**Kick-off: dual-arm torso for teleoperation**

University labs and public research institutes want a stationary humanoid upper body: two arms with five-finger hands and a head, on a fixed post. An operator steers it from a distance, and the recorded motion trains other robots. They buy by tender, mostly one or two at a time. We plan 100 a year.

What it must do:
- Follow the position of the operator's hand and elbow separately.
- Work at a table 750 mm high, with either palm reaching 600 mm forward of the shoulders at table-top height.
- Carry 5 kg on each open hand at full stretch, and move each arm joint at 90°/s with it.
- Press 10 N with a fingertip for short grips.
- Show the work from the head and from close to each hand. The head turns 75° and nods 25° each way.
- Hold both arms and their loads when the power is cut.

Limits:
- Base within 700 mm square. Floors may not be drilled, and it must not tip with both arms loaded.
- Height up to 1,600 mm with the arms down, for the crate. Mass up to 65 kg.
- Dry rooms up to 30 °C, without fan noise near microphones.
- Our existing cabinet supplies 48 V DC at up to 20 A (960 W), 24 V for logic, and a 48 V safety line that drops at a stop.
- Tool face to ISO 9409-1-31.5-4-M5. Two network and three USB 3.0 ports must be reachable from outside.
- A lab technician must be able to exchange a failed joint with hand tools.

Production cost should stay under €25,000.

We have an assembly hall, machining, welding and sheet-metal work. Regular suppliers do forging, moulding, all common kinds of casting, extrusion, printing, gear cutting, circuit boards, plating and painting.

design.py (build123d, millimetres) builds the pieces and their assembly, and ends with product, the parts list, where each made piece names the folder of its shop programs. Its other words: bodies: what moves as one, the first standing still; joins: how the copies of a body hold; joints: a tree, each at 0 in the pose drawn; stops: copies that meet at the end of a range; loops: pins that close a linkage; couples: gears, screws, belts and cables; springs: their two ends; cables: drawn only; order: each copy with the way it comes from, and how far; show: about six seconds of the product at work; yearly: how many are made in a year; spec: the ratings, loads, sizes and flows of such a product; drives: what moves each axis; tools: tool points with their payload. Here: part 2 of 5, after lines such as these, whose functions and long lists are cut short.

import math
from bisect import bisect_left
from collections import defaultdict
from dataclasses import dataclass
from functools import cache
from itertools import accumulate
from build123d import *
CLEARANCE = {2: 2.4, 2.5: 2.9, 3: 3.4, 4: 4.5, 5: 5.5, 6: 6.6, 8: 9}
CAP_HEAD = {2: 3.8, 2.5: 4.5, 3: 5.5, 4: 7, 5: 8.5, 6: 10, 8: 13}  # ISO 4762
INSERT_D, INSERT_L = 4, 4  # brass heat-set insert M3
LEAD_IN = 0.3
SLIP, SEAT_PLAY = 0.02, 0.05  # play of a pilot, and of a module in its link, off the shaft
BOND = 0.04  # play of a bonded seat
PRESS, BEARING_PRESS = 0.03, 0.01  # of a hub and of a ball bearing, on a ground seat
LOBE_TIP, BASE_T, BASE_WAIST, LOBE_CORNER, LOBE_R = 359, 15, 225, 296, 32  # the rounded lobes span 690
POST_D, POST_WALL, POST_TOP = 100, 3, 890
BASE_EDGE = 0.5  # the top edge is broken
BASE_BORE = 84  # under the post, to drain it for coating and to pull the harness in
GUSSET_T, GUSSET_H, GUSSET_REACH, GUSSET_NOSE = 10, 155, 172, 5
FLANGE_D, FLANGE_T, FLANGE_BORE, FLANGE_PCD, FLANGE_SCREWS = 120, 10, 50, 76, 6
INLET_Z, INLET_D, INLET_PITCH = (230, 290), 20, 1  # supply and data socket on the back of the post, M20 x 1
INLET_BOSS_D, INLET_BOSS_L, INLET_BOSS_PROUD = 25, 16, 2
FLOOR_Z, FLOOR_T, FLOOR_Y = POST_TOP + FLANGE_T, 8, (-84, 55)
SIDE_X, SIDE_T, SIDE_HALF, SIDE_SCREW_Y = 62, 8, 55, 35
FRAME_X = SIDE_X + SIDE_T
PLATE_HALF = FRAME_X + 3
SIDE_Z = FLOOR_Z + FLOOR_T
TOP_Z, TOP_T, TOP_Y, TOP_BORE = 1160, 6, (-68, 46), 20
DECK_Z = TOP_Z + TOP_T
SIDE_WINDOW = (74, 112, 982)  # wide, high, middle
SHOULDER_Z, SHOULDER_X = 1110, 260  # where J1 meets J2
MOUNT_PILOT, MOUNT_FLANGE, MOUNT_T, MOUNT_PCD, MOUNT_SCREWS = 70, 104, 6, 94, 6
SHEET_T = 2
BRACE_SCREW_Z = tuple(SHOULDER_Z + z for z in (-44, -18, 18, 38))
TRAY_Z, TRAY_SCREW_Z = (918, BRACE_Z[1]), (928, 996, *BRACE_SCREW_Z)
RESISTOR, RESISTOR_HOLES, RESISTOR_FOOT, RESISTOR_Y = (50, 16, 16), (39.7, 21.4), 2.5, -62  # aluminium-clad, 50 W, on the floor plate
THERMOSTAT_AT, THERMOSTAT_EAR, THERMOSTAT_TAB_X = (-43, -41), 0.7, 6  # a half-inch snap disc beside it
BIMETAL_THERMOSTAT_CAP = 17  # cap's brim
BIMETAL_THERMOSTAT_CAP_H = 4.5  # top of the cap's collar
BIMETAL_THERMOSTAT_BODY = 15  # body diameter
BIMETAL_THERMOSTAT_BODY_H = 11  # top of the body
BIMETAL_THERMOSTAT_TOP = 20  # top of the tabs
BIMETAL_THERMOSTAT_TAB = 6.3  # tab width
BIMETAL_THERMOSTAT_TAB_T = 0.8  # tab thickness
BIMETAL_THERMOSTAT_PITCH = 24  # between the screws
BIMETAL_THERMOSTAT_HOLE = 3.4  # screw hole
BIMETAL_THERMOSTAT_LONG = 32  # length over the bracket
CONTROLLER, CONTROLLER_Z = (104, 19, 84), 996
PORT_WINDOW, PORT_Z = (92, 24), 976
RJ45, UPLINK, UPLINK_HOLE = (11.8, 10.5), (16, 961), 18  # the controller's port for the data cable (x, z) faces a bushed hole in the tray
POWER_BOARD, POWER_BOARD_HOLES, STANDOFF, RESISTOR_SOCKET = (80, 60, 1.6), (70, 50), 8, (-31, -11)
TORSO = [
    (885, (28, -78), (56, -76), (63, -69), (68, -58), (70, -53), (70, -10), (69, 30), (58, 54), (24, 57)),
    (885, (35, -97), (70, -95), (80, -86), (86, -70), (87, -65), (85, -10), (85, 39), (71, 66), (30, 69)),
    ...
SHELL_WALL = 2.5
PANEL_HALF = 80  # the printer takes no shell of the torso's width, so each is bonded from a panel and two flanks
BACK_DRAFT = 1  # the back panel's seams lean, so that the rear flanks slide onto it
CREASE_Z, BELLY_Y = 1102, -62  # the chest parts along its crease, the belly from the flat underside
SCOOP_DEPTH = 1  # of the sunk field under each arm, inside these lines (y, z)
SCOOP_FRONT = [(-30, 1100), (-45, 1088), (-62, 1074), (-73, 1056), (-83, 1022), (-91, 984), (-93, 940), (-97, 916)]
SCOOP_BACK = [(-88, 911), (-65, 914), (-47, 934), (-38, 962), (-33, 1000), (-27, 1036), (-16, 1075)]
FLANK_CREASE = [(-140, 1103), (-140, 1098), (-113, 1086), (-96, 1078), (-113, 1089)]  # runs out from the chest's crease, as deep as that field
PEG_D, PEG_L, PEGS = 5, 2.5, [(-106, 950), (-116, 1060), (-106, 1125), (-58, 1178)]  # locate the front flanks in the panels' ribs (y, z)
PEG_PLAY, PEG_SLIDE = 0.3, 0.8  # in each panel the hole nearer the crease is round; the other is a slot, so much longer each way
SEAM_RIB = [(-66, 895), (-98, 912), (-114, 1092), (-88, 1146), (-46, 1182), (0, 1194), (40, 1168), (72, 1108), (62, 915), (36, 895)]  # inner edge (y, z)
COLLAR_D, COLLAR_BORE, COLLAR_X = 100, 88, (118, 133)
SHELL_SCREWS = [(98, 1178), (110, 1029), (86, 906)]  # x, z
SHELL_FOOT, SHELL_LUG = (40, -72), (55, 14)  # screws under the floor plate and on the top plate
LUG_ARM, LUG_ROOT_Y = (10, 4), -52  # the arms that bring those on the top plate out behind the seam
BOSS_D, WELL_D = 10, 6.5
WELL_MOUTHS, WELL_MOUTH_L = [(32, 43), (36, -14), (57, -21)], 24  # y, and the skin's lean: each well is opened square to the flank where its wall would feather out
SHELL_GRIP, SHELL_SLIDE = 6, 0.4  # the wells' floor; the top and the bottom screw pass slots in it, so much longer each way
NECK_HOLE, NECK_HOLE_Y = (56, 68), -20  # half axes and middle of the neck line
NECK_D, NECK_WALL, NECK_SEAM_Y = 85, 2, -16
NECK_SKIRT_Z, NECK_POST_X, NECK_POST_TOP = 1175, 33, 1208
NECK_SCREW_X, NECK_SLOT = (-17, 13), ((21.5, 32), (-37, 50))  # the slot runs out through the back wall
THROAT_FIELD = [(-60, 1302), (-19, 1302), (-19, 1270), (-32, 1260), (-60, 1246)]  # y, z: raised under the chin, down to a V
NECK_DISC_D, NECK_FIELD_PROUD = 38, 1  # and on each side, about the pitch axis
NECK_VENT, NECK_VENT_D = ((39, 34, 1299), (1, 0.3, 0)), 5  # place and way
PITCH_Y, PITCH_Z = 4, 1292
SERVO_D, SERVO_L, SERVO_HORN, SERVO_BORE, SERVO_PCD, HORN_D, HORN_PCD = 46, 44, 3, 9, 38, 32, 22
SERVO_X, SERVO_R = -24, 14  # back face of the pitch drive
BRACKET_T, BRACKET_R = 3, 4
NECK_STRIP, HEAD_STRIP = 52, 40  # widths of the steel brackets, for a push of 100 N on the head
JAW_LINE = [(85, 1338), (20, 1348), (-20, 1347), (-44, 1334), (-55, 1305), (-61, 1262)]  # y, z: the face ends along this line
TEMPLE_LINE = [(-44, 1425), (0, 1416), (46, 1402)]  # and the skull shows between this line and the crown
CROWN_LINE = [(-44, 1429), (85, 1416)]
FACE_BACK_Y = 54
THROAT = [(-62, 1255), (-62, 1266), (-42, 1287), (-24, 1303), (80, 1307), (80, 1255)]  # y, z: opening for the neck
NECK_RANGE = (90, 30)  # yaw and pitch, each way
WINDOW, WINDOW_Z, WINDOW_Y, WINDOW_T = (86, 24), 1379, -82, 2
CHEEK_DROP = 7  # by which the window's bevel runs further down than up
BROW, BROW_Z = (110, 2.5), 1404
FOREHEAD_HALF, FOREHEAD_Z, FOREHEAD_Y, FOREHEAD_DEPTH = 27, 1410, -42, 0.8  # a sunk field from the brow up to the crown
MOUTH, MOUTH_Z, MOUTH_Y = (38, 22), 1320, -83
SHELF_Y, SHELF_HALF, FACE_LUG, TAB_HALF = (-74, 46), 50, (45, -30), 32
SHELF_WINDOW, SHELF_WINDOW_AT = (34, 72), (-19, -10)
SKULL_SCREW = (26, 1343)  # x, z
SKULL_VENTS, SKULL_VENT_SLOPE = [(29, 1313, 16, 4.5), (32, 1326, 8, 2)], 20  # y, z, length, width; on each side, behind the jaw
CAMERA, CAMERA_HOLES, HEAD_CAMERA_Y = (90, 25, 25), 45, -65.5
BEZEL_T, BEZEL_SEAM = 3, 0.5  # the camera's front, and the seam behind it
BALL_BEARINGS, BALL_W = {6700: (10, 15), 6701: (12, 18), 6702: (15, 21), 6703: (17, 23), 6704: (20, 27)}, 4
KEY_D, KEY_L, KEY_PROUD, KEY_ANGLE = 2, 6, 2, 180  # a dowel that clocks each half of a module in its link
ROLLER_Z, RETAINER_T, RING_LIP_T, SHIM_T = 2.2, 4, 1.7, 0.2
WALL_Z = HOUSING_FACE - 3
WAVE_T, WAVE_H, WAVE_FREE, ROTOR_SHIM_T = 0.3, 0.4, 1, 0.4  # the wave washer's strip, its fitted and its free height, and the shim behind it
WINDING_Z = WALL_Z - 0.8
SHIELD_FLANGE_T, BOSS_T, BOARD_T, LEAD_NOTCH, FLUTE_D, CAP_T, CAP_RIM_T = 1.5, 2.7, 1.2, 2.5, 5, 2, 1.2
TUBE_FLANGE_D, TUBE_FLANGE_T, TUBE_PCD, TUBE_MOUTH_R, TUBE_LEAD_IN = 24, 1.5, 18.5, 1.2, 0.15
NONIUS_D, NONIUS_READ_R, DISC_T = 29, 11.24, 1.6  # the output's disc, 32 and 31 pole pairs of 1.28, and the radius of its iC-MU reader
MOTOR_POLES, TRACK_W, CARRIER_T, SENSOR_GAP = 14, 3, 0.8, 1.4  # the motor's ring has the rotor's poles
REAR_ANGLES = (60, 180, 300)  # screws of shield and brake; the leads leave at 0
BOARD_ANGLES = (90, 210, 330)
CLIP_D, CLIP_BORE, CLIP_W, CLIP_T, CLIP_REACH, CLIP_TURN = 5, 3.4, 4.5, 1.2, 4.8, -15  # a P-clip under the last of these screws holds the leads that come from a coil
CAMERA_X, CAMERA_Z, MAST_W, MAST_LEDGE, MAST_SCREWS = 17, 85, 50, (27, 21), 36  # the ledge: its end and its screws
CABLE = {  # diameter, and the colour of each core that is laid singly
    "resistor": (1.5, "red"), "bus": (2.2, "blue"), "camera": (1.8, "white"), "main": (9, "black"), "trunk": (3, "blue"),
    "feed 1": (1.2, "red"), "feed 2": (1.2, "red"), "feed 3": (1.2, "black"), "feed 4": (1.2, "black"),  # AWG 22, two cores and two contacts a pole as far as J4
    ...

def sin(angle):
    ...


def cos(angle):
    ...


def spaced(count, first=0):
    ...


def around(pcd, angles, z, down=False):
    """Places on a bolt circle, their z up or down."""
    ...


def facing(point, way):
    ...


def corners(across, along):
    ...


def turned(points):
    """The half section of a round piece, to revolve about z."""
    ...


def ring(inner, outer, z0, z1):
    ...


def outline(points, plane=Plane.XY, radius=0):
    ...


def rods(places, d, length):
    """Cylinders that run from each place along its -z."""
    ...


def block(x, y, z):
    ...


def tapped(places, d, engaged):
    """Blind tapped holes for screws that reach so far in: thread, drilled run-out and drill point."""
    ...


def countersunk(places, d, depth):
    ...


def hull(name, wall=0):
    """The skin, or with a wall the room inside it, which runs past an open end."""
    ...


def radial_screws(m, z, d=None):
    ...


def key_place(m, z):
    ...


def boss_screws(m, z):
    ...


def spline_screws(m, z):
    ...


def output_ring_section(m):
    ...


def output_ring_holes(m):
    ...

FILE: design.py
def make_output_ring(m):
    wall = (m.d - m.roller[1]) / 2 + 0.5
    with BuildPart() as output:
        revolve(turned(output_ring_section(m)), Axis.Z)
        for holes in output_ring_holes(m):
            add(tapped(*holes), mode=Mode.SUBTRACT)
        add(rods(radial_screws(m, m.row_z, m.d), m.radial[0], wall) + rods(key_place(m, m.row_z), KEY_D, wall), mode=Mode.SUBTRACT)
    return output.part


def retainer_section(m):
    return [(m.seal[1], ROLLER_Z, LEAD_IN), (m.d - 0.6, ROLLER_Z), (m.d - 0.6, ROLLER_Z - RETAINER_T), (m.seal[1], ROLLER_Z - RETAINER_T)]


def retainer_screws(m, z=ROLLER_Z - RETAINER_T):
    return around(m.retainer_pcd, spaced(m.radial[2], 180 / m.radial[2]), z, down=True)


def make_retainer(m):
    with BuildPart() as retainer:
        revolve(turned(retainer_section(m)), Axis.Z)
        add(countersunk(retainer_screws(m), m.retainer[0], RETAINER_T), mode=Mode.SUBTRACT)
    return retainer.part


def output_cap_section(m):
    """Where there is no room for countersinks, the screws' heads stand on a thinner rim."""
    pilot, step = m.pilot_d - SLIP, m.spline[2] - CAP_HEAD[m.spline_screws[1]] - 0.6
    edge = [(m.body_d, m.cap_top, LEAD_IN)] if m.sunk_cap else [(step, m.cap_top, LEAD_IN), (step, m.cap_seat), (m.body_d, m.cap_seat)]
    return [(m.tube[0], m.cap_top, LEAD_IN), *edge, (m.body_d, m.spline_top), (pilot, m.spline_top), (pilot, m.cap_under, LEAD_IN), (m.tube[0], m.cap_under, LEAD_IN)]


def tube_screws(z):
    return around(TUBE_PCD, spaced(3, 60), z)  # the leads leave between two


def make_output_cap(m):
    screws, d = spline_screws(m, m.cap_seat), m.spline_screws[1]
    with BuildPart() as cap:
        revolve(turned(output_cap_section(m)), Axis.Z)
        add(countersunk(screws, d, 3) if m.sunk_cap else rods(screws, CLEARANCE[d], 3), mode=Mode.SUBTRACT)
        add(rods(tube_screws(m.cap_top), 2, m.cap_top - m.cap_under), mode=Mode.SUBTRACT)
    return cap.part


def make_cable_tube(m):
    """Its flange squares it on the cap and drives the encoder's disc; the leads turn freely in its rounded mouth.
    Its tail slides into a sealed bearing in the rotor shaft, which also keeps the reducer's grease from brake and encoders."""
    with BuildPart() as tube:
        revolve(turned([(m.cable_bore, m.tube_top), (TUBE_FLANGE_D, m.tube_top, LEAD_IN), (TUBE_FLANGE_D, m.cap_top), (m.tube_d, m.cap_top), (m.tube_d, m.magnet_z, TUBE_LEAD_IN), (m.cable_bore, m.magnet_z)]), Axis.Z)
        fillet(tube.edges().group_by(Axis.Z)[-1].sort_by(SortBy.RADIUS)[0], TUBE_MOUTH_R)
        add(countersunk(tube_screws(m.tube_top), 2, TUBE_FLANGE_T), mode=Mode.SUBTRACT)
    return tube.part


def rotor_seats(m):
    """The ground diameters: for the wave generator, the front bearing, and all that sits behind the rotor."""
    return m.end_d + PRESS, m.shaft_d + BEARING_PRESS, m.rear[0] + BEARING_PRESS


def rotor_shaft_section(m):
    (end, front, rear), bore, rotor, tail = rotor_seats(m), m.tube[0] + 1, m.motor[4], m.tail[1] + SLIP
    low, high = m.cam_z
    return [(bore, high), (end, high, LEAD_IN), (end, low), (front, low, 0.15), (front, WALL_Z), (m.shaft_d + 2.4, WALL_Z), (rotor + 2, m.stack_top + 1), (rotor + 2, m.stack_top), (rotor - BOND, m.stack_top),
            (rotor - BOND, m.stack_end, LEAD_IN), (m.rear[0] + 2.4, m.stack_end), (m.rear[0] + 2.4, m.rear_z + BALL_W), (rear, m.rear_z + BALL_W), (rear, m.shaft_end, LEAD_IN),
            (tail, m.shaft_end, 0.2), (tail, m.shaft_end + BALL_W), (tail - 1.6, m.shaft_end + BALL_W), (tail - 1.6, m.shaft_end + BALL_W + 0.5), (bore, m.shaft_end + BALL_W + 0.5)]


def make_rotor_shaft(m):
    with BuildPart() as shaft:
        revolve(turned(rotor_shaft_section(m)), Axis.Z)
    return shaft.part


def end_shield_section(m):
    ball, pilot, back, room, (outside, rings) = m.rear[1] + SLIP, m.motor[0] + BOND - SLIP, m.rim_z - SHIELD_FLANGE_T, m.brake[0] + 0.1, m.shield
    step = [(rings, m.brake_end + 0.2), (room, m.brake_end + 0.2)] if rings > room + 0.1 else []
    boss = min(ball + 3, m.brake_pcd - 6.5)  # clear of the countersinks
    return [(ball, m.rear_z + BALL_W, LEAD_IN), (boss, m.rear_z + BALL_W), (boss, m.shield_z), (pilot, m.shield_z, LEAD_IN), (pilot, m.rim_z), (m.rim_d, m.rim_z), (m.rim_d, back), (outside, back),
            (outside, m.board_z), (rings, m.board_z), *step, (room, m.brake_z), (ball - 1.6, m.brake_z), (ball - 1.6, m.rear_z), (ball, m.rear_z)]


def shield_screws(m):
    return around(m.rim_pcd, REAR_ANGLES, m.rim_z - SHIELD_FLANGE_T, down=True)


def shield_flutes(m):
    """Ways down the shield's wall for its screws' heads, where the wall stands over them."""
    return around(m.rim_pcd, REAR_ANGLES, m.board_z, down=True) if m.rim_pcd - CAP_HEAD[2] < m.shield[0] else []


def brake_screws(m):
    return around(m.brake_pcd, REAR_ANGLES, m.shield_z)


def board_holes(m):
    return around(m.board_pcd, BOARD_ANGLES, m.board_z, down=True), 2, 5 - BOARD_T


def make_end_shield(m):
    """Holds the rear bearing, surrounds the brake and carries the driver board on its rim. It slides off with the brake."""
    with BuildPart() as shield:
        revolve(turned(end_shield_section(m)), Axis.Z)
        add(rods(shield_screws(m), CLEARANCE[2], SHIELD_FLANGE_T) + rods(shield_flutes(m), FLUTE_D, m.rim_z - SHIELD_FLANGE_T - m.board_z), mode=Mode.SUBTRACT)
        add(countersunk(brake_screws(m), 2, 2), mode=Mode.SUBTRACT)
        add(tapped(*board_holes(m)), mode=Mode.SUBTRACT)
        with BuildSketch(Plane.XY.offset(m.board_z)):  # way for the leads of motor and brake
            with Locations((m.brake[0] / 2 + 10, 0)):
                SlotCenterToCenter(20, m.lead_slot)
        extrude(amount=m.shield_z - m.board_z, mode=Mode.SUBTRACT)
    return shield.part


def make_driver_board(m):
    with BuildPart() as board:
        with BuildSketch():
            Circle(m.board_d / 2)
            Circle(m.cable_bore / 2, mode=Mode.SUBTRACT)
            with Locations([(m.board_pcd / 2 * cos(a), -m.board_pcd / 2 * sin(a)) for a in BOARD_ANGLES]):
                Circle(1.1, mode=Mode.SUBTRACT)
            with Locations((m.board_d / 2, 0)):  # notch for the leads
                RectangleRounded(2 * LEAD_NOTCH, m.lead_slot, 1.5, mode=Mode.SUBTRACT)
        extrude(amount=BOARD_T)
    return board.part


# ================================================================ Joint modules: bought pieces
def make_round(points):
    with BuildPart() as piece:
        revolve(turned(points), Axis.Z)
    return piece.part


def make_bearing_ring(bore, outside, width, outer):
    """One ring of a sealed bearing; the rolling parts are drawn with the outer one."""
    inner, deep = bore + 0.4 * (outside - bore), 0.1 * (outside - bore)
    race = [(inner, width / 2 - deep), (inner - 2 * deep, width / 2), (inner, width / 2 + deep)]
    if outer:
        land = bore + 0.6 * (outside - bore)
        return make_round([(inner + 0.1, 0.3), (land, 0.3), (land, 0), (outside, 0, 0.2), (outside, width, 0.2), (land, width), (land, width - 0.3), (inner + 0.1, width - 0.3), *[(d + 0.1, z) for d, z in race[::-1]]])
    return make_round([(bore, 0, 0.2), (inner, 0), *race, (inner, width), (bore, width, 0.2)])


def make_ball_ring(number, outer):
    return make_bearing_ring(*BALL_BEARINGS[number], BALL_W, outer)


def washer_section(m, height):
    """Of what bears on the front bearing's outer ring."""
    inner, outer = m.front[1] - 2.4, m.front[1] - 0.2
    return [(inner, 0), (outer, 0), (outer, height), (inner, height)]


def make_wave_washer(m):
    return make_round(washer_section(m, WAVE_H))


def make_rotor_shim(m):
    """Chosen for its module, so that the wave washer lies flat after 0.1 to 0.15: that stops the rotor when the load drives the reducer and pushes the wave generator out of the cup."""
    return make_round(washer_section(m, ROTOR_SHIM_T))


def make_shim(m):
    """Chosen for its bearing, so that the flexspline's foot nips the inner ring by 0.02 as it seats on the hub."""
    return make_round([(m.roller[0] + 0.1, 0), (m.land_d, 0), (m.land_d, SHIM_T), (m.roller[0] + 0.1, SHIM_T)])


def make_lip_seal(m):
    (bore, outside), low, high = m.seal, ROLLER_Z - RETAINER_T, ROLLER_Z
    return make_round([(bore - 0.8, low + 1.8), (bore + 2, low), (outside + 0.3, low, 0.4), (outside + 0.3, high), (outside - 2, high), (outside - 2, low + 1), (bore + 2.4, low + 1), (bore - 0.8, low + 2.4)])


def make_board_clamp(m):
    """A slit rubber bush that grips the leads where they enter the hollow shaft; z = 0 is the board's top."""
    hole = m.cable_bore
    return make_round([(m.grip_d, 0.6, 0.2), (hole + 1.4, 0.6, 0.2), (hole + 1.4, 0), (hole + 0.09, 0), (hole + 0.09, -BOARD_T, 0.2), (m.grip_d, -BOARD_T, 0.2)])


def clip_place(m):
    """On the board's top, in the frame of the link's mouth; the clip's loop lies toward its x, and the leads run along its y."""
    return around(m.board_pcd, [-BOARD_ANGLES[-1]], BOARD_T - m.board_z)[0] * Rot(0, 0, CLIP_TURN)


def make_clip():
    with BuildPart() as clip:
        with BuildSketch(Plane.XZ):
            with Locations((-CLIP_W / 2, 0)):
                Rectangle(CLIP_REACH + CLIP_W / 2, CLIP_T, align=Align.MIN)
            with Locations((CLIP_REACH, CLIP_D / 2)):
                Circle(CLIP_D / 2)
                Circle(CLIP_BORE / 2, mode=Mode.SUBTRACT)
        extrude(amount=CLIP_W / 2, both=True)
        add(rods([Pos(0, 0, CLIP_T)], CLEARANCE[2], CLIP_T), mode=Mode.SUBTRACT)
    return clip.part


def make_circular_spline(m):
    outside, teeth, pilot = m.spline[0], m.pitch_d + 0.1, m.pilot_d - SLIP
    with BuildPart() as spline:
        revolve(turned([(teeth, m.spline_z - 1.5), (pilot, m.spline_z - 1.5, 0.2), (pilot, m.spline_z), (outside, m.spline_z, LEAD_IN), (outside, m.spline_top, LEAD_IN), (m.pilot_d, m.spline_top), (m.pilot_d, m.spline_top - 1), (teeth, m.spline_top - 1)]), Axis.Z)
        add(rods(spline_screws(m, m.spline_top), CLEARANCE[m.spline_screws[1]], m.spline[1]), mode=Mode.SUBTRACT)
    return spline.part


def make_flexspline(m):
    """Its foot is piloted in the roller bearing's inner ring, and clamps it through the shim."""
    lip, floor, cup, boss, top = m.roller_top + SHIM_T, m.roller_top + BOSS_T, m.pitch_d - 0.2, m.boss_pcd + CAP_HEAD[m.boss_screws[0]] + 1, m.spline_top - 1.3
    with BuildPart() as flexspline:
        revolve(turned([(m.shaft_d + 1, m.hub_top), (m.roller[0] - SLIP, m.hub_top, 0.2), (m.roller[0] - SLIP, lip), (m.land_d, lip), (m.land_d, floor - 1), (boss, floor - 1), (boss, floor - 0.5), (cup, floor - 0.5, 1), (cup, top),
                        (cup - 1, top), (cup - 1, floor, 0.7), (m.shaft_d + 1, floor)]), Axis.Z)
        add(rods(boss_screws(m, floor), CLEARANCE[m.boss_screws[0]], BOSS_T + 1), mode=Mode.SUBTRACT)
    return flexspline.part


def make_wave_generator(m):
    (low, high), bore, outside = m.cam_z, m.end_d, m.pitch_d - 1.3
    race, cam = 0.88 * outside, 0.76 * outside  # the thin bearing's balls run between these
    return make_round([(bore, low, 0.15), (outside, low, LEAD_IN), (outside, high), (race, high), (race, high - 1), (cam, high - 1), (cam, high), (bore, high)])


def make_stator(m):
    outside, _, length, bore, _ = m.motor
    coil, eye, end = outside - 4, bore + 2, WINDING_Z - length
    with BuildPart() as stator:
        revolve(turned([(eye, WINDING_Z, 0.8), (coil, WINDING_Z, 0.8), (coil, m.stack_top), (outside, m.stack_top, 0.2), (outside, m.stack_end, 0.2), (coil, m.stack_end), (coil, end, 0.8), (eye, end, 0.8), (eye, m.stack_end), (bore, m.stack_end), (bore, m.stack_top), (eye, m.stack_top)]), Axis.Z)
        with Locations((0, 0, WINDING_Z), (0, 0, end)):  # between the coils
            with PolarLocations((coil + eye) / 4, 12):
                Box((coil - eye) / 2 + 1, 0.8, 4, mode=Mode.SUBTRACT)
    return stator.part


def make_rotor(m):
    outside = m.motor[3] - 1.2
    with BuildPart() as rotor:
        revolve(turned([(m.motor[4], m.stack_end, 0.2), (outside, m.stack_end), (outside, m.stack_top), (m.motor[4], m.stack_top, 0.2)]), Axis.Z)
        with Locations((0, 0, m.stack_top)):  # between the magnets
            with PolarLocations(outside / 2, MOTOR_POLES):
                Box(3, 0.6, 2 * m.motor[1], mode=Mode.SUBTRACT)
    return rotor.part


def make_brake_body(m):
    """Magnet with springs, armature and end plate; z = 0 is its mounting face."""
    outside, length, _ = m.brake
    bore, slot = m.rear[1] - 1, -length + 2.6
    with BuildPart() as body:
        revolve(turned([(bore, 0), (outside, 0, LEAD_IN), (outside, -length, LEAD_IN), (bore, -length), (bore, slot - 1.4), (outside - 3, slot - 1.4), (outside - 3, slot), (bore, slot)]), Axis.Z)
        add(rods(around(m.brake_pcd, REAR_ANGLES, 0), 2, 4), mode=Mode.SUBTRACT)
    return body.part


def brake_square(m, play=0):
    """The square with round corners on which the brake's disc floats."""
    with BuildSketch(mode=Mode.PRIVATE) as square:
        Circle((m.rear[1] - 2 + play) / 2)
        Rectangle(m.rear[0] + 2 + play, m.rear[0] + 2 + play, mode=Mode.INTERSECT)
    return square.sketch


def make_brake_hub(m):
    """Pressed on up to the rear bearing's inner ring; z = 0 is the brake's mounting face."""
    with BuildPart() as hub:
        extrude(brake_square(m), m.brake[1] - 0.8, dir=(0, 0, -1))
        revolve(ring(m.rear[0] - 1, m.rear[0] + 1.9, 0, m.rear_z - m.brake_z), Axis.Z)
        add(rods([Pos(0, 0, 2)], m.hub_bore, m.brake[1] + 2), mode=Mode.SUBTRACT)
    return hub.part


def make_brake_disc(m):
    outside, length, _ = m.brake
    with BuildPart() as disc:
        with BuildSketch(Plane.XY.offset(2.5 - length)):
            Circle(outside / 2 - 2)
            add(brake_square(m, 0.1), mode=Mode.SUBTRACT)
        extrude(amount=-1.2)
    return disc.part


def make_motor_magnet(m):
    """A steel cup whose rim carries the magnet track; z = 0 is the face toward the board."""
    bore, floor, inner, outer = m.hub_bore, m.shaft_end - m.magnet_z, m.track_d - TRACK_W, m.track_d + TRACK_W
    back, stop = floor + CARRIER_T, m.brake_end + 0.8 - m.magnet_z
    return make_round([(inner, 0), (outer, 0), (outer, back), (bore + 3, back), (bore + 3, stop), (bore, stop, 0.15), (bore, floor), (inner, floor)])


def make_output_magnet(m):
    """A steel disc with two magnet tracks; its hub stops on the tail bearing's inner ring."""
    bore, stop = m.tube_d - PRESS, m.shaft_end - m.magnet_z
    return make_round([(bore, 0), (NONIUS_D, 0), (NONIUS_D, DISC_T), (m.tube[0] + 1.8, DISC_T), (m.tube[0] + 1.8, stop), (bore, stop, 0.15)])


# ================================================================ Stand
def make_base_plate():
    with BuildPart() as plate:
        with BuildSketch() as plan:
            with BuildLine():
                for angle in spaced(4):
                    start, waist, end, tip = (Vector(p).rotate(Axis.Z, angle) for p in ((-LOBE_CORNER, -LOBE_TIP), (0, -BASE_WAIST), (LOBE_CORNER, -LOBE_TIP), (LOBE_TIP, -LOBE_CORNER)))
                    ThreePointArc(start, waist, end)
                    Line(end, tip)
            make_face()
            fillet(plan.vertices(), LOBE_R)
            Circle(BASE_BORE / 2, mode=Mode.SUBTRACT)
        extrude(amount=BASE_T)
        chamfer(plate.faces().sort_by(Axis.Z)[-1].outer_wire().edges(), BASE_EDGE)
    return plate.part


def inlet_places():
    return [facing((0, POST_D / 2 + INLET_BOSS_PROUD, z), (0, 1, 0)) for z in INLET_Z]

def make_post():
    with BuildPart() as post:
        revolve(ring(POST_D - 2 * POST_WALL, POST_D, BASE_T, POST_TOP), Axis.Z)
        add(rods(inlet_places(), INLET_BOSS_D, INLET_BOSS_L), mode=Mode.SUBTRACT)
    return post.part


def make_socket_boss():
    with BuildPart() as boss:
        revolve(ring(INLET_D, INLET_BOSS_D, -INLET_BOSS_L, 0), Axis.Z)
    return boss.part


def make_gusset():
    reach = GUSSET_REACH - POST_D / 2
    with BuildPart() as gusset:
        extrude(outline([(0, 0), (reach, 0), (reach, GUSSET_NOSE), (2, GUSSET_H), (0, GUSSET_H)]), GUSSET_T, dir=(0, 0, 1))
    return gusset.part


def flange_screws(z):
    return around(FLANGE_PCD, spaced(FLANGE_SCREWS), z)


def make_top_flange():
    with BuildPart() as flange:
        revolve(ring(FLANGE_BORE, FLANGE_D, 0, FLANGE_T), Axis.Z)
        add(rods(flange_screws(FLANGE_T), 8, FLANGE_T), mode=Mode.SUBTRACT)
    return flange.part


def make_inlet():
    return make_round([(0, -INLET_BOSS_L), (INLET_D, -INLET_BOSS_L), (INLET_D, 0), (INLET_D + 6, 0), (INLET_D + 6, 3, 0.5), (INLET_D + 1, 3), (INLET_D + 1, 14, 0.5), (INLET_D - 3, 14), (INLET_D - 3, 5), (0, 5)])


def make_data_socket():
    with BuildPart() as socket:
        revolve(turned([(0, -INLET_BOSS_L), (INLET_D, -INLET_BOSS_L), (INLET_D, 0), (INLET_D + 6, 0), (INLET_D + 6, 3, 0.5), (INLET_D + 1, 3), (INLET_D + 1, 10, 0.5), (0, 10)]), Axis.Z)
        with BuildSketch(Plane.XY.offset(10)):
            Rectangle(*RJ45)
        extrude(amount=-13, mode=Mode.SUBTRACT)
    return socket.part


# ================================================================ Torso frame
SIDE_SCREWS = corners(2 * SIDE_X + SIDE_T, 2 * SIDE_SCREW_Y)


def both(x, y):
    return [(-x, y), (x, y)]


def on(points, z):
    return [Pos(x, y, z) for x, y in points]


def frame_outline(front, back):
    return outline([(-PLATE_HALF, back), (-PLATE_HALF, front + 19), (19 - PLATE_HALF, front), (PLATE_HALF - 19, front), (PLATE_HALF, front + 19), (PLATE_HALF, back)], radius=4)


def resistor_screws(z):
    along, across = RESISTOR_HOLES
    return on([(way * along / 2, RESISTOR_Y + way * across / 2) for way in (-1, 1)], z)


def thermostat_screws(z):
    return [Pos(*THERMOSTAT_AT) * place for place in on(both(BIMETAL_THERMOSTAT_PITCH / 2, 0), z)]


def floor_threads():
    return on(both(*SHELL_FOOT), FLOOR_T) + resistor_screws(FLOOR_T) + thermostat_screws(FLOOR_T)


def make_floor_plate():
    with BuildPart() as plate:
        extrude(frame_outline(*FLOOR_Y), FLOOR_T, dir=(0, 0, 1))
        add(rods([Pos(0, 0, FLOOR_T)], FLANGE_BORE, FLOOR_T), mode=Mode.SUBTRACT)
        add(rods(flange_screws(FLOOR_T), CLEARANCE[8], FLOOR_T), mode=Mode.SUBTRACT)
        add(rods(on(SIDE_SCREWS, FLOOR_T), CLEARANCE[5], FLOOR_T), mode=Mode.SUBTRACT)
        add(rods(floor_threads(), 3, FLOOR_T), mode=Mode.SUBTRACT)
    return plate.part


def side_plate_holes():
    """Tapped holes in the edges: for floor and top plate, and for tray and brace. The plate's x is the robot's y, its y the height above the floor."""
    middle = SIDE_T / 2
    return [([facing((x, z, middle), (0, way, 0)) for x in (-SIDE_SCREW_Y, SIDE_SCREW_Y)], 5, 16 - t) for z, way, t in ((SIDE_Z, -1, FLOOR_T), (TOP_Z, 1, TOP_T))] + \
           [([facing((way * SIDE_HALF, z, middle), (way, 0, 0)) for z in heights], 4, 10 - SHEET_T) for way, heights in ((1, TRAY_SCREW_Z), (-1, BRACE_SCREW_Z))]


def make_side_plate():
    wide, high, middle = SIDE_WINDOW
    with BuildPart() as plate:
        with BuildSketch():
            with Locations((0, (SIDE_Z + TOP_Z) / 2)):
                Rectangle(2 * SIDE_HALF, TOP_Z - SIDE_Z)
            with Locations((0, middle)):
                RectangleRounded(wide, high, 14, mode=Mode.SUBTRACT)
            with Locations((0, SHOULDER_Z)):
                Circle(MOUNT_PILOT / 2, mode=Mode.SUBTRACT)
                with PolarLocations(MOUNT_PCD / 2, MOUNT_SCREWS):
                    Circle(5 / 2, mode=Mode.SUBTRACT)
        extrude(amount=SIDE_T)
        for holes in side_plate_holes():
            add(tapped(*holes), mode=Mode.SUBTRACT)
    return plate.part


def servo_screws(z, down=False):
    return around(SERVO_PCD, spaced(4, 45), z, down)


def make_top_plate():
    with BuildPart() as plate:
        extrude(frame_outline(*TOP_Y), TOP_T, dir=(0, 0, 1))
        with BuildSketch():  # room for the shoulder mounts' flanges
            with Locations(both(FRAME_X + 9.5, 0)):
                RectangleRounded(20, 44, 2)
        extrude(amount=TOP_T, mode=Mode.SUBTRACT)
        add(rods([Pos(0, 0, TOP_T)], TOP_BORE, TOP_T), mode=Mode.SUBTRACT)
        add(rods(on(SIDE_SCREWS, TOP_T), CLEARANCE[5], TOP_T), mode=Mode.SUBTRACT)
        add(rods(servo_screws(TOP_T), CLEARANCE[3], TOP_T), mode=Mode.SUBTRACT)
        add(rods(on(both(*SHELL_LUG) + both(NECK_POST_X, 0), TOP_T), 3, TOP_T), mode=Mode.SUBTRACT)
    return plate.part


def make_cross_sheet(span, screws, carries=False):
    """The tray at the back, or the brace in front; its y is the height above the floor."""
    with BuildPart() as sheet:
        with BuildSketch():
            with Locations((0, sum(span) / 2)):
                RectangleRounded(2 * FRAME_X, span[1] - span[0], 3)
            with Locations([p for z in screws for p in both(SIDE_X + SIDE_T / 2, z)]):
                Circle(CLEARANCE[4] / 2, mode=Mode.SUBTRACT)
            if carries:
                with Locations((0, CONTROLLER_Z)):
                    with Locations(corners(*POWER_BOARD_HOLES)):
                        Circle(CLEARANCE[3] / 2, mode=Mode.SUBTRACT)
                with Locations((0, CONTROLLER_Z + CONTROLLER[2] / 2 - 5)):  # the controller's plugs
                    SlotOverall(56, 9, mode=Mode.SUBTRACT)
                with Locations((-UPLINK[0], UPLINK[1])):
                    Circle(UPLINK_HOLE / 2, mode=Mode.SUBTRACT)
        extrude(amount=SHEET_T)
    return sheet.part


def make_controller():
    """Bus controller with camera inputs, network switch and USB hub; z = 0 lies on the tray, y is up."""
    wide, deep, high = CONTROLLER
    with BuildPart() as box:
        with BuildSketch():
            RectangleRounded(wide, high, 5)
        extrude(amount=deep)
        with BuildSketch(Plane((0, PORT_Z - CONTROLLER_Z, deep))):
            with Locations((-33, 0), (-15, 0)):
                Rectangle(*RJ45)
            with Locations((6, 0), (19, 0), (32, 0)):  # USB 3.0 type A
                Rectangle(5.2, 12.6)
        extrude(amount=-13, mode=Mode.SUBTRACT)
        with BuildSketch(Plane((-UPLINK[0], UPLINK[1] - CONTROLLER_Z, 0))):
            Rectangle(*RJ45)
        extrude(amount=13, mode=Mode.SUBTRACT)
        add(rods([p * Rot(180, 0, 0) for p in on(corners(*POWER_BOARD_HOLES), 0)], 3, 5.5), mode=Mode.SUBTRACT)
    return box.part


def make_resistor():
    """Takes the energy that the arms give back; it lies in its place on z = 0."""
    long, wide, high = RESISTOR
    with BuildPart() as resistor:
        with BuildSketch(Plane((0, RESISTOR_Y, high / 2), (0, 1, 0), (1, 0, 0))):
            RectangleRounded(wide, high, 2)
        extrude(amount=long / 2, both=True)
        with Locations(resistor_screws(RESISTOR_FOOT / 2)):
            Box(10, 8, RESISTOR_FOOT)
        add(rods([facing((long / 2 + 10, RESISTOR_Y, high / 2), (1, 0, 0))], 2, long + 20))  # terminals
        add(rods(resistor_screws(RESISTOR_FOOT), 3.2, RESISTOR_FOOT) + rods(resistor_screws(high), CAP_HEAD[3] + 0.5, high - RESISTOR_FOOT), mode=Mode.SUBTRACT)
    return resistor.part


def make_bimetal_thermostat_body():
    with BuildPart() as body:
        with Locations((0, 0, 0.6)):
            Cylinder(BIMETAL_THERMOSTAT_BODY / 2 - 0.5, BIMETAL_THERMOSTAT_BODY_H - 0.6, align=(Align.CENTER, Align.CENTER, Align.MIN))
        with Locations((0, 0, BIMETAL_THERMOSTAT_CAP_H)):
            Cylinder(BIMETAL_THERMOSTAT_BODY / 2, BIMETAL_THERMOSTAT_BODY_H - BIMETAL_THERMOSTAT_CAP_H, align=(Align.CENTER, Align.CENTER, Align.MIN))
        fillet(body.edges().group_by(Axis.Z)[-1], 0.4)
        with Locations((0, 0, BIMETAL_THERMOSTAT_BODY_H)):
            Box(1.6, BIMETAL_THERMOSTAT_BODY - 2, 3, align=(Align.CENTER, Align.CENTER, Align.CENTER))  # the rib between the tabs
    return body.part


def make_bimetal_thermostat_cap():
    with BuildPart() as cap:
        Cylinder(BIMETAL_THERMOSTAT_CAP / 2, 1.5, align=(Align.CENTER, Align.CENTER, Align.MIN))
        fillet(cap.edges().group_by(Axis.Z)[0], 0.5)
        Cylinder(BIMETAL_THERMOSTAT_BODY / 2 - 0.1, BIMETAL_THERMOSTAT_CAP_H, align=(Align.CENTER, Align.CENTER, Align.MIN))  # the collar, crimped on the body
        with Locations((0, 0, 0.6)):
            Cylinder(BIMETAL_THERMOSTAT_BODY / 2 - 0.5, BIMETAL_THERMOSTAT_CAP_H, align=(Align.CENTER, Align.CENTER, Align.MIN), mode=Mode.SUBTRACT)
    return cap.part


def make_bimetal_thermostat_bracket():
    a, b, c = BIMETAL_THERMOSTAT_CAP / 2 + 0.1, BIMETAL_THERMOSTAT_CAP / 2 + 0.3, BIMETAL_THERMOSTAT_LONG / 2
    with BuildPart() as bracket:
        with BuildSketch(Plane.XZ):  # seen from the side: the ring lies on the brim, the ears step down to the surface
            with BuildLine():
                Polyline((-c, 0.1), (-b, 0.1), (-a, 1.5), (a, 1.5), (b, 0.1), (c, 0.1), (c, 0.7), (b + 0.45, 0.7), (a + 0.45, 2.1), (-a - 0.45, 2.1), (-b - 0.45, 0.7), (-c, 0.7), close=True)
            make_face()
        extrude(amount=15, both=True)
        with BuildSketch():
            with BuildSketch(mode=Mode.PRIVATE) as rounds:
                Circle(BIMETAL_THERMOSTAT_CAP / 2 + 1.6)
                with Locations((-BIMETAL_THERMOSTAT_PITCH / 2, 0), (BIMETAL_THERMOSTAT_PITCH / 2, 0)):
                    Circle((BIMETAL_THERMOSTAT_LONG - BIMETAL_THERMOSTAT_PITCH) / 2)
            make_hull(rounds.sketch.edges())
            Circle(BIMETAL_THERMOSTAT_BODY / 2 + 0.1, mode=Mode.SUBTRACT)
            with Locations((-BIMETAL_THERMOSTAT_PITCH / 2, 0), (BIMETAL_THERMOSTAT_PITCH / 2, 0)):
                Circle(BIMETAL_THERMOSTAT_HOLE / 2, mode=Mode.SUBTRACT)
        extrude(amount=5, mode=Mode.INTERSECT)
    return bracket.part


def make_bimetal_thermostat_tabs():
    with BuildPart() as tabs:
        for s in (-1, 1):
            with Locations((s * 3.9, 0, BIMETAL_THERMOSTAT_BODY_H + BIMETAL_THERMOSTAT_TAB_T / 2)):
                Box(5, BIMETAL_THERMOSTAT_TAB, BIMETAL_THERMOSTAT_TAB_T)
            with Locations((s * 3.4, 0, BIMETAL_THERMOSTAT_BODY_H)):
                Cylinder(1.5, 1.5, align=(Align.CENTER, Align.CENTER, Align.MIN))  # rivet
            with Locations((s * (6.4 - BIMETAL_THERMOSTAT_TAB_T / 2), 0, BIMETAL_THERMOSTAT_BODY_H)):
                Box(BIMETAL_THERMOSTAT_TAB_T, BIMETAL_THERMOSTAT_TAB, BIMETAL_THERMOSTAT_TOP - BIMETAL_THERMOSTAT_BODY_H, align=(Align.CENTER, Align.CENTER, Align.MIN))
            with Locations(Location((s * 6, 0, BIMETAL_THERMOSTAT_TOP - 4), (0, 90, 0))):
                Cylinder(0.9, 3, mode=Mode.SUBTRACT)  # the receptacle snaps in this hole
        chamfer(tabs.edges().group_by(Axis.Z)[-1].filter_by(Axis.X), 1)
    return tabs.part


def make_strain_relief():
    """Grips the main cable in its middle, and the data cable beside it."""
    with BuildPart() as relief:
        add(make_bush(FLANGE_BORE, FLOOR_T, CABLE["main"][0], 2))
        add(rods([Pos(UPLINK[0], 0, 1)], CABLE["data"][0], FLOOR_T + 1), mode=Mode.SUBTRACT)
    return relief.part


def make_standoff():
    with BuildPart() as standoff:
        with BuildSketch():
            RegularPolygon(5.5 / 2, 6, major_radius=False)
        extrude(amount=STANDOFF)
        Cylinder(3 / 2, 6, align=(Align.CENTER, Align.CENTER, Align.MAX))
        add(rods([Pos(0, 0, STANDOFF)], 3, 6), mode=Mode.SUBTRACT)
    return standoff.part


def make_board(size, holes, hole_d):
    with BuildPart() as board:
        with BuildSketch():
            RectangleRounded(size[0], size[1], 3)
            with Locations(corners(*holes)):
                Circle(hole_d / 2, mode=Mode.SUBTRACT)
        extrude(amount=size[2])
    return board.part


# ================================================================ Torso shells
def across(points, half, curved=()):
    """A prism from side to side, on an outline (y, z) that follows the curve and then the points."""
    with BuildPart(mode=Mode.PRIVATE) as prism:
        with BuildSketch(Plane.YZ):
            with BuildLine():
                if curved:
                    Spline(curved)
                Polyline(*curved[-1:], *points, (curved or points)[0])
            make_face()
        extrude(amount=half, both=True)
    return prism.part


def shell_screws(y):
    return [facing((x, y, z), (0, 1, 0)) for half, z in SHELL_SCREWS for x in (-half, half)]


def foot_screws():
    return [facing((x, y, FLOOR_Z - 4), (0, 0, -1)) for x, y in both(*SHELL_FOOT)]


def wells(places, d=3, floor=6, depth=120):
    """A sunk seat for each screw's head, and the hole under it."""
    return rods([p * Pos(0, 0, depth) for p in places], WELL_D, depth) + rods(places, CLEARANCE[d], floor)


def torso_openings():
    """For the post, the shoulders and the neck."""
    return [*rods([Pos(0, 0, FLOOR_Z)], POST_D + 2, 30), *rods([facing((x, 0, SHOULDER_Z), (x, 0, 0)) for x in (-150, 150)], COLLAR_D + 0.2, 45), Pos(0, 0, -4) * neck_line(0)]


@cache
def torso_wall():
    """Both shells in one, with seam ribs, bosses and openings."""
    with BuildPart(mode=Mode.PRIVATE) as inside:
        with Locations([(x, 0, 0) for x in (-PANEL_HALF, PANEL_HALF)]):
            add(block((-3, 3), (-150, 110), (870, 1220)) - across(SEAM_RIB, 4))
        add(rods(shell_screws(110), BOSS_D, 260))
        add(rods([p * Pos(0, 0, 30) for p in foot_screws()], BOSS_D + 1, 34))
        add(block((-SHELL_LUG[0] - LUG_ARM[0] / 2, SHELL_LUG[0] + LUG_ARM[0] / 2), (-130, LUG_ROOT_Y), (DECK_Z, DECK_Z + LUG_ARM[1])))
    with BuildPart(mode=Mode.PRIVATE) as wall:
        add(hull("torso"))
        add(hull("torso", SHELL_WALL) - inside.part, mode=Mode.SUBTRACT)
        add(torso_openings(), mode=Mode.SUBTRACT)
    return wall.part


def panel_strip(y, z):
    return torso_wall() & block((0.05 - PANEL_HALF, PANEL_HALF - 0.05), y, z)


def pegs(way):
    return [facing((way * (PANEL_HALF + 1), y, z), (way, 0, 0)) for y, z in PEGS]


def peg_holes(near, far):
    """A round hole and a slot that points at it, in the ribs on both sides."""
    wide, lean = PEG_D + PEG_PLAY, math.degrees(math.atan2(far[1] - near[1], far[0] - near[0]))
    with BuildPart(mode=Mode.PRIVATE) as holes:
        with BuildSketch(Plane.YZ.offset(PANEL_HALF - PEG_L - 1)):
            with Locations(near):
                Circle(wide / 2)
            with Locations(far):
                SlotCenterToCenter(2 * PEG_SLIDE, wide, rotation=lean)
        extrude(amount=PEG_L + 2)
        mirror(about=Plane.YZ)
    return holes.solids()


def make_chest_panel():
    wide, thick = LUG_ARM
    with BuildPart() as panel:
        add(panel_strip((-150, 0), (CREASE_Z + 0.05, 1220)))
        add(peg_holes(PEGS[2], PEGS[3]), mode=Mode.SUBTRACT)
        add([block((x - wide / 2, x + wide / 2), (LUG_ROOT_Y, y + 6), (DECK_Z, DECK_Z + thick)) for x, y in both(*SHELL_LUG)])
        add(rods(on(both(*SHELL_LUG), DECK_Z + thick), CLEARANCE[3], thick), mode=Mode.SUBTRACT)
    return panel.part


def make_belly_panel():
    with BuildPart() as panel:
        add(panel_strip((-150, BELLY_Y), (870, CREASE_Z)))
        add(wells(foot_screws(), floor=4, depth=30) + peg_holes(PEGS[1], PEGS[0]), mode=Mode.SUBTRACT)
    return panel.part


def make_bottom_panel():
    with BuildPart() as panel:
        add(panel_strip((BELLY_Y + 0.05, 0), (870, FLOOR_Z + 20)))
    return panel.part


def back_strip(gap, floor=TORSO[0][0] + 0.1):
    """The back panel's share of the torso; its seams and its underside lean."""
    with BuildPart(mode=Mode.PRIVATE) as strip:
        with BuildSketch(Plane((0, 0, floor + 175), (1, 0, 0), (0, 1, 0))):
            Rectangle(2 * (PANEL_HALF - gap), 350)
        extrude(amount=100, taper=BACK_DRAFT)
    return strip.part


def back_room():
    return hull("torso", SHELL_WALL) & Pos(0, -1, 0) * back_strip(-5, TORSO[0][0] + SHELL_WALL + 0.1)


def port_window():
    with BuildPart(mode=Mode.PRIVATE) as window:
        with BuildSketch(Plane((0, 70, PORT_Z), (1, 0, 0), (0, 1, 0))):
            RectangleRounded(*PORT_WINDOW, 5)
        extrude(amount=30)
    return window.part


def make_back_panel():
    with BuildPart() as panel:
        add(hull("torso") & back_strip(0.05))
        add([back_room(), *torso_openings(), port_window()], mode=Mode.SUBTRACT)
    return panel.part


def scoop():
    with BuildPart(mode=Mode.PRIVATE) as field:
        with BuildSketch(Plane.YZ.offset(PANEL_HALF + 4)):
            with BuildLine():
                Spline(SCOOP_FRONT)
                Line(SCOOP_FRONT[-1], SCOOP_BACK[0])
                Spline(SCOOP_BACK)
                Line(SCOOP_BACK[-1], SCOOP_FRONT[0])
            make_face()
        extrude(amount=70, dir=(1, 0, 0))
        add(hull("torso", SCOOP_DEPTH), mode=Mode.SUBTRACT)
    return field.part


def well_mouths():
    with BuildPart(mode=Mode.PRIVATE) as cuts:
        for (x, z), (y, lean) in zip(SHELL_SCREWS, WELL_MOUTHS):
            with BuildSketch(Plane((x, y + WELL_MOUTH_L / 2, z), (0, 1, 0), (cos(lean), 0, sin(lean)))):
                SlotCenterToCenter(WELL_MOUTH_L, WELL_D)
            extrude(amount=BOSS_D)
    return cuts.solids()


def shell_holes():
    top, middle, bottom = SHELL_SCREWS
    with BuildPart(mode=Mode.PRIVATE) as holes:
        with BuildSketch(Plane.XZ):
            with Locations(middle):
                Circle(CLEARANCE[3] / 2)
            with Locations(top, bottom):
                SlotCenterToCenter(2 * SHELL_SLIDE, CLEARANCE[3], rotation=90)
        extrude(amount=-BOSS_D)
    return holes.solids()


@cache
def make_flank(front, left):
    with BuildPart() as flank:
        if not left:
            add(mirror(make_flank(front, True), Plane.YZ, mode=Mode.PRIVATE))
        elif front:
            add(torso_wall() & block((PANEL_HALF, 150), (-150, 0), (870, 1220)))
            add([scoop(), *rods(shell_screws(0), INSERT_D, 8)], mode=Mode.SUBTRACT)
            add(across(FLANK_CREASE, 150) - hull("torso", SCOOP_DEPTH), mode=Mode.SUBTRACT)
            add(rods(pegs(1), PEG_D, PEG_L + 1))
        else:
            add(torso_wall() & (block((0, 150), (0, 150), (870, 1220)) - back_strip(0, 875)))
            add(hull("torso", SHELL_WALL + 0.1) & (block((PANEL_HALF - 5.5, PANEL_HALF + 1), (0, 110), (FLOOR_Z, 1220)) - across(SEAM_RIB, 90)))  # ledge for the back panel
            add(rods(shell_screws(120), WELL_D, 120 - SHELL_GRIP), mode=Mode.SUBTRACT)
            add([*well_mouths(), *shell_holes()], mode=Mode.SUBTRACT)
    return flank.part


def make_collar_half():
    with BuildPart() as collar:
        revolve(turned([(COLLAR_BORE, COLLAR_X[0]), (COLLAR_D + 0.1, COLLAR_X[0]), (COLLAR_D + 0.1, COLLAR_X[1], 1.5), (COLLAR_BORE, COLLAR_X[1], 1)]), Axis.Z, 180)
    return collar.part


# ================================================================ Neck and head
def neck_line(gap):
    """All that stands over the torso's neck opening, less the gap."""
    with BuildPart(mode=Mode.PRIVATE) as prism:
        with BuildSketch(Plane((0, NECK_HOLE_Y, NECK_SKIRT_Z))):
            Ellipse(NECK_HOLE[0] - gap, NECK_HOLE[1] - gap)
        extrude(amount=100)
    return prism.part


def make_neck_base():
    posts = both(NECK_POST_X, 0)
    with BuildPart() as base:
        add(hull("neck foot") & neck_line(0.4))
        ribs = [block((x, 2 * x), (-1.2, 1.2), (NECK_SKIRT_Z + 1, NECK_POST_TOP - 2)) for x, _ in posts]
        add((hull("neck foot", NECK_WALL) & Pos(0, 0, -1) * neck_line(0.4 + NECK_WALL)).cut(*ribs), mode=Mode.SUBTRACT)
        add(rods(on(posts, NECK_POST_TOP), BOSS_D, NECK_POST_TOP - DECK_Z))
        add(wells(on(posts, DECK_Z + 4), floor=4, depth=NECK_POST_TOP - DECK_Z - 4), mode=Mode.SUBTRACT)
    return base.part


def neck_screws(way, lift=3):
    return [facing((x, PITCH_Y + way * (SERVO_D / 2 + lift), PITCH_Z), (0, way, 0)) for x in NECK_SCREW_X]


def make_neck_cover(way):
    """The front half (way -1) or the rear half (1)."""
    field = across(THROAT_FIELD, 60) if way < 0 else rods([facing((60, PITCH_Y, PITCH_Z), (1, 0, 0))], NECK_DISC_D, 120)[0]
    with BuildPart() as cover:
        add(hull("neck"))
        add(hull("neck", -NECK_FIELD_PROUD) & field)
        add(hull("neck", NECK_WALL).cut(*rods(neck_screws(way, 40), BOSS_D, 40)), mode=Mode.SUBTRACT)
        add(block((-60, 60), (NECK_SEAM_Y + 0.1 * way, -60 * way), (1230, 1350)), mode=Mode.SUBTRACT)
        add(block(*NECK_SLOT, (PITCH_Z + 8, 1350)), mode=Mode.SUBTRACT)  # for the head bracket
        add(wells(neck_screws(way), floor=3), mode=Mode.SUBTRACT)
        if way > 0:
            vent, = rods([facing(*NECK_VENT) * Pos(0, 0, 5)], NECK_VENT_D, 10)
            add([vent, vent.mirror(Plane.YZ)], mode=Mode.SUBTRACT)
    return cover.part


def servo_side_holes():
    return [facing((0, way * SERVO_D / 2, x - SERVO_X), (0, way, 0)) for x in NECK_SCREW_X for way in (-1, 1)]


def make_servo_case():
    with BuildPart() as case:
        with BuildSketch():
            RectangleRounded(SERVO_D, SERVO_D, SERVO_R)
            Circle(SERVO_BORE / 2, mode=Mode.SUBTRACT)
        extrude(amount=SERVO_L)
        add(rods([Pos(0, 0, SERVO_L)], HORN_D + 0.2, 4), mode=Mode.SUBTRACT)
        add(rods(servo_screws(0, down=True), 3, 6) + rods(servo_side_holes(), 3, 6), mode=Mode.SUBTRACT)
    return case.part


def horn_screws(z):
    return around(HORN_PCD, spaced(4, 45), z)


def make_servo_horn():
    with BuildPart() as horn:
        revolve(ring(SERVO_BORE, HORN_D, SERVO_L - 3.9, SERVO_L + SERVO_HORN), Axis.Z)
        add(rods(horn_screws(SERVO_L + SERVO_HORN), 3, 6), mode=Mode.SUBTRACT)
    return horn.part


def sheet_bend(plane, width):
    """A quarter bend about the plane's z, between its x and y, reaching half the width each way."""
    with BuildPart(mode=Mode.PRIVATE) as bend:
        with BuildSketch(plane):
            Circle(BRACKET_R + BRACKET_T)
            Circle(BRACKET_R, mode=Mode.SUBTRACT)
            Rectangle(20, 20, align=Align.MIN, mode=Mode.INTERSECT)
        extrude(amount=width / 2, both=True)
    return bend.part


def bolt_pattern(pcd):
    """The cable hole and the four screw holes of a neck drive."""
    with BuildSketch(mode=Mode.PRIVATE) as holes:
        Circle(SERVO_BORE / 2 + 0.5)
        with PolarLocations(pcd / 2, 4, 45):
            Circle(CLEARANCE[3] / 2)
    return holes.sketch


YAW_TOP = DECK_Z + SERVO_L + SERVO_HORN
HORN_X = SERVO_X + SERVO_L + SERVO_HORN
SHELF_TOP = WINDOW_Z - CAMERA[2] / 2


def neck_bracket_legs():
    """The foot on the yaw drive, and the upright behind the pitch drive (x is up)."""
    knee_x, knee_z, half = SERVO_X + BRACKET_R, YAW_TOP + BRACKET_T + BRACKET_R, NECK_STRIP / 2
    axis = PITCH_Z - knee_z
    with BuildSketch(mode=Mode.PRIVATE) as foot:
        add(outline([(knee_x, -half), (0, -half), (HORN_D / 2, -10), (HORN_D / 2, 10), (0, half), (knee_x, half)]))
        add(bolt_pattern(HORN_PCD), mode=Mode.SUBTRACT)
    with BuildSketch(mode=Mode.PRIVATE) as upright:
        add(outline([(0, -half), (axis, -half), (axis + 20, -12), (axis + 20, half - 6), (axis + 14, half), (0, half)]))
        with Locations((axis, PITCH_Y)):
            add(bolt_pattern(SERVO_PCD), mode=Mode.SUBTRACT)
    return foot.sketch, upright.sketch, knee_x, knee_z


def make_neck_bracket():
    foot, upright, knee_x, knee_z = neck_bracket_legs()
    with BuildPart() as bracket:
        extrude(Pos(0, 0, YAW_TOP) * foot, BRACKET_T, dir=(0, 0, 1))
        add(sheet_bend(Plane((knee_x, 0, knee_z), (-1, 0, 0), (0, -1, 0)), NECK_STRIP))
        extrude(Plane((SERVO_X, 0, knee_z), (0, 0, 1), (-1, 0, 0)) * upright, BRACKET_T, dir=(-1, 0, 0))
    return bracket.part


HEAD_KNEE_X, HEAD_KNEE_Z = HORN_X - BRACKET_R, SHELF_TOP - BRACKET_T - BRACKET_R


def head_bracket_legs():
    """The shelf for camera and face, the leg down to the pitch drive, and the tab for the skull."""
    (front, back), near, far = SHELF_Y, PITCH_Y - HEAD_STRIP / 2, PITCH_Y + HEAD_STRIP / 2
    relief = HEAD_KNEE_X - 3
    with BuildSketch(mode=Mode.PRIVATE) as shelf:
        add(outline([(-SHELF_HALF, 30), (-SHELF_HALF, front + 12), (12 - SHELF_HALF, front), (SHELF_HALF - 12, front), (SHELF_HALF, front + 12), (SHELF_HALF, near - 4), (relief, near - 4), (relief, near),
                     (HEAD_KNEE_X, near), (HEAD_KNEE_X, far), (relief, far), (relief, far + 4), (TAB_HALF, far + 4), (TAB_HALF, back), (-TAB_HALF, back), (-TAB_HALF, back - 4)][::-1]))
        with Locations(SHELF_WINDOW_AT):
            RectangleRounded(*SHELF_WINDOW, 8, mode=Mode.SUBTRACT)
        with Locations(both(CAMERA_HOLES / 2, HEAD_CAMERA_Y)):
            Circle(CLEARANCE[3] / 2, mode=Mode.SUBTRACT)
        with Locations(both(*FACE_LUG)):
            Circle(3 / 2, mode=Mode.SUBTRACT)
    with BuildSketch(mode=Mode.PRIVATE) as tab:
        Rectangle(HEAD_KNEE_Z - SKULL_SCREW[1] + 6, 2 * TAB_HALF, align=(Align.MIN, Align.CENTER))
        with Locations([(HEAD_KNEE_Z - SKULL_SCREW[1], x) for x in (-SKULL_SCREW[0], SKULL_SCREW[0])]):
            Circle(3 / 2, mode=Mode.SUBTRACT)
    with BuildSketch(mode=Mode.PRIVATE) as leg:
        Circle(HEAD_STRIP / 2)
        Rectangle(HEAD_KNEE_Z - PITCH_Z, HEAD_STRIP, align=(Align.MAX, Align.CENTER))
        add(bolt_pattern(HORN_PCD), mode=Mode.SUBTRACT)
    return shelf.sketch, leg.sketch, tab.sketch


def make_head_bracket():
    shelf, leg, tab = head_bracket_legs()
    with BuildPart() as bracket:
        extrude(Pos(0, 0, SHELF_TOP) * shelf, BRACKET_T, dir=(0, 0, -1))
        add(sheet_bend(Plane((HEAD_KNEE_X, PITCH_Y, HEAD_KNEE_Z), (1, 0, 0), (0, -1, 0)), HEAD_STRIP))
        extrude(Plane((HORN_X, PITCH_Y, PITCH_Z), (0, 0, -1), (1, 0, 0)) * leg, BRACKET_T, dir=(1, 0, 0))
        add(sheet_bend(Plane((0, SHELF_Y[1], HEAD_KNEE_Z), (0, 1, 0), (1, 0, 0)), 2 * TAB_HALF))
        extrude(Plane((0, SHELF_Y[1] + BRACKET_R, HEAD_KNEE_Z), (0, 0, -1), (0, 1, 0)) * tab, BRACKET_T, dir=(0, 1, 0))
    return bracket.part


def skull_region(gap):
    """What belongs to the skull: under the jaw line, behind the cheeks, and the wedge between temple and crown."""
    jaw, temple = [(y - gap, z + gap) for y, z in JAW_LINE], [(y, z - gap) for y, z in TEMPLE_LINE]
    crown = [(y, z + gap) for y, z in CROWN_LINE]
    return across([(-60, 1250), (100, 1250), (100, 1340)], 90, jaw).fuse(across([(FACE_BACK_Y - gap, 1385), (FACE_BACK_Y - gap, 1330), (95, 1330), *crown[::-1]], 90, temple))


def throat():
    """The opening for the neck, with room for the chin when the head nods."""
    nod = Pos(0, PITCH_Y, PITCH_Z) * Rot(-NECK_RANGE[1], 0, 0) * Pos(0, -PITCH_Y, 0)
    return [across(THROAT, 90), *rods([nod], NECK_D + 9, 80)]


def face_screws():
    return [facing((x, y, SHELF_TOP - BRACKET_T - 5), (0, 0, -1)) for x, y in both(*FACE_LUG)]


def skull_screws(lift=3):
    return [facing((x, SHELF_Y[1] + BRACKET_R + BRACKET_T + lift, z), (0, 1, 0)) for x, z in both(*SKULL_SCREW)]


def front_plane(y, z):
    return Plane((0, y, z), (1, 0, 0), (0, -1, 0))

def make_face_shell():
    wide, high = WINDOW
    with BuildPart(mode=Mode.PRIVATE) as inside:
        with BuildSketch(front_plane(WINDOW_Y + WINDOW_T + 1.6, WINDOW_Z - CHEEK_DROP / 2)):
            SlotOverall(wide + 14, high + 16 + CHEEK_DROP)
        extrude(amount=20)
        add(block((-BROW[0] / 2 - 3, BROW[0] / 2 + 3), (-95, -70), (BROW_Z - 4, BROW_Z + 4)))
        add(block((-MOUTH[0] / 2 - 3, MOUTH[0] / 2 + 3), (-95, MOUTH_Y + 2.5), (MOUTH_Z - 15, MOUTH_Z + 14)))
        for x, y in both(*FACE_LUG):
            add(block((x - math.copysign(5, x), 2 * x), (y - 6, y + 6), (SHELF_TOP - BRACKET_T - 5, SHELF_TOP - BRACKET_T)))
    with BuildPart() as face:
        add(hull("head"))
        add(hull("head", SHELL_WALL) - inside.part, mode=Mode.SUBTRACT)
        add(skull_region(0.3), mode=Mode.SUBTRACT)
        add(throat(), mode=Mode.SUBTRACT)
        for y, grow, drop in ((WINDOW_Y, 0.1, 0), (WINDOW_Y - 9, 7, CHEEK_DROP)):  # bevel round the window
            with BuildSketch(front_plane(y, WINDOW_Z - drop / 2)):
                SlotOverall(wide + 2 * grow, high + 2 * grow + drop)
        loft(mode=Mode.SUBTRACT)
        for grow, depth in ((0.1, WINDOW_T), (-2.5, 10)):
            with BuildSketch(front_plane(WINDOW_Y, WINDOW_Z)):
                SlotOverall(wide + 2 * grow, high + 2 * grow)
            extrude(amount=-depth, mode=Mode.SUBTRACT)
        with BuildSketch(front_plane(-72, BROW_Z)):  # groove over the brow
            SlotOverall(*BROW)
        extrude(amount=20, mode=Mode.SUBTRACT)
        add(block((-FOREHEAD_HALF, FOREHEAD_HALF), (-100, FOREHEAD_Y), (FOREHEAD_Z, 1450)) - hull("head", FOREHEAD_DEPTH), mode=Mode.SUBTRACT)
        extrude(outline([(-MOUTH[0] / 2, MOUTH[1] / 2), (6 - MOUTH[0] / 2, -MOUTH[1] / 2), (MOUTH[0] / 2 - 6, -MOUTH[1] / 2), (MOUTH[0] / 2, MOUTH[1] / 2)], front_plane(MOUTH_Y, MOUTH_Z), 5), 10, dir=(0, -1, 0), mode=Mode.SUBTRACT)
        add(rods(face_screws(), CLEARANCE[3], 5), mode=Mode.SUBTRACT)
    return face.part


def make_skull():
    with BuildPart() as skull:
        add(hull("head"))
        add(hull("head", SHELL_WALL).cut(*rods(skull_screws(40), BOSS_D, 40)), mode=Mode.SUBTRACT)
        add(skull_region(0), mode=Mode.INTERSECT)
        add([*throat(), block((-NECK_D / 2 - 1, NECK_D / 2 + 1), (-90, 0), (1250, 1345))], mode=Mode.SUBTRACT)  # its jaws pass the neck
        add(wells(skull_screws(), floor=3), mode=Mode.SUBTRACT)
        with BuildSketch(Plane.YZ):
            for y, z, length, width in SKULL_VENTS:
                with Locations((y, z)):
                    SlotOverall(length, width, rotation=SKULL_VENT_SLOPE)
        extrude(amount=80, both=True, mode=Mode.SUBTRACT)
    return skull.part


def make_window():
    with BuildPart() as window:
        with BuildSketch():
            SlotOverall(*WINDOW)
        extrude(amount=WINDOW_T)
    return window.part


def camera_holes(forward, spacing):
    return [facing((x, -forward, -CAMERA[2] / 2), (0, 0, -1)) for x in (-spacing / 2, spacing / 2)]


def make_camera():
    """A depth camera; it looks along -y and is screwed from below, by the middle or by the front pair of holes."""
    wide, deep, high = CAMERA
    with BuildPart() as camera:
        with BuildSketch(Plane.XZ):
            SlotOverall(wide, high)
        extrude(amount=deep / 2, both=True)
        fillet(camera.edges().filter_by(Plane.XZ), 1.5)
        with BuildSketch(Plane.XZ.offset(deep / 2 - BEZEL_T)):
            SlotOverall(wide + 1, high + 1)
            SlotOverall(wide - 2 * BEZEL_SEAM, high - 2 * BEZEL_SEAM, mode=Mode.SUBTRACT)
        extrude(amount=-BEZEL_SEAM, mode=Mode.SUBTRACT)
        add(rods([facing((x, -deep / 2, 0), (0, -1, 0)) for x in (-32, -17, 10, 32)], 9, 0.5), mode=Mode.SUBTRACT)
        add(rods(camera_holes(0, CAMERA_HOLES) + camera_holes(MAST_LEDGE[1] - CAMERA_X, MAST_SCREWS), 3, 6), mode=Mode.SUBTRACT)
    return camera.part


# ================================================================ Hands
MAST_KNEE = (BRACKET_T + BRACKET_R, CAMERA_Z - CAMERA[2] / 2 - BRACKET_T - BRACKET_R)
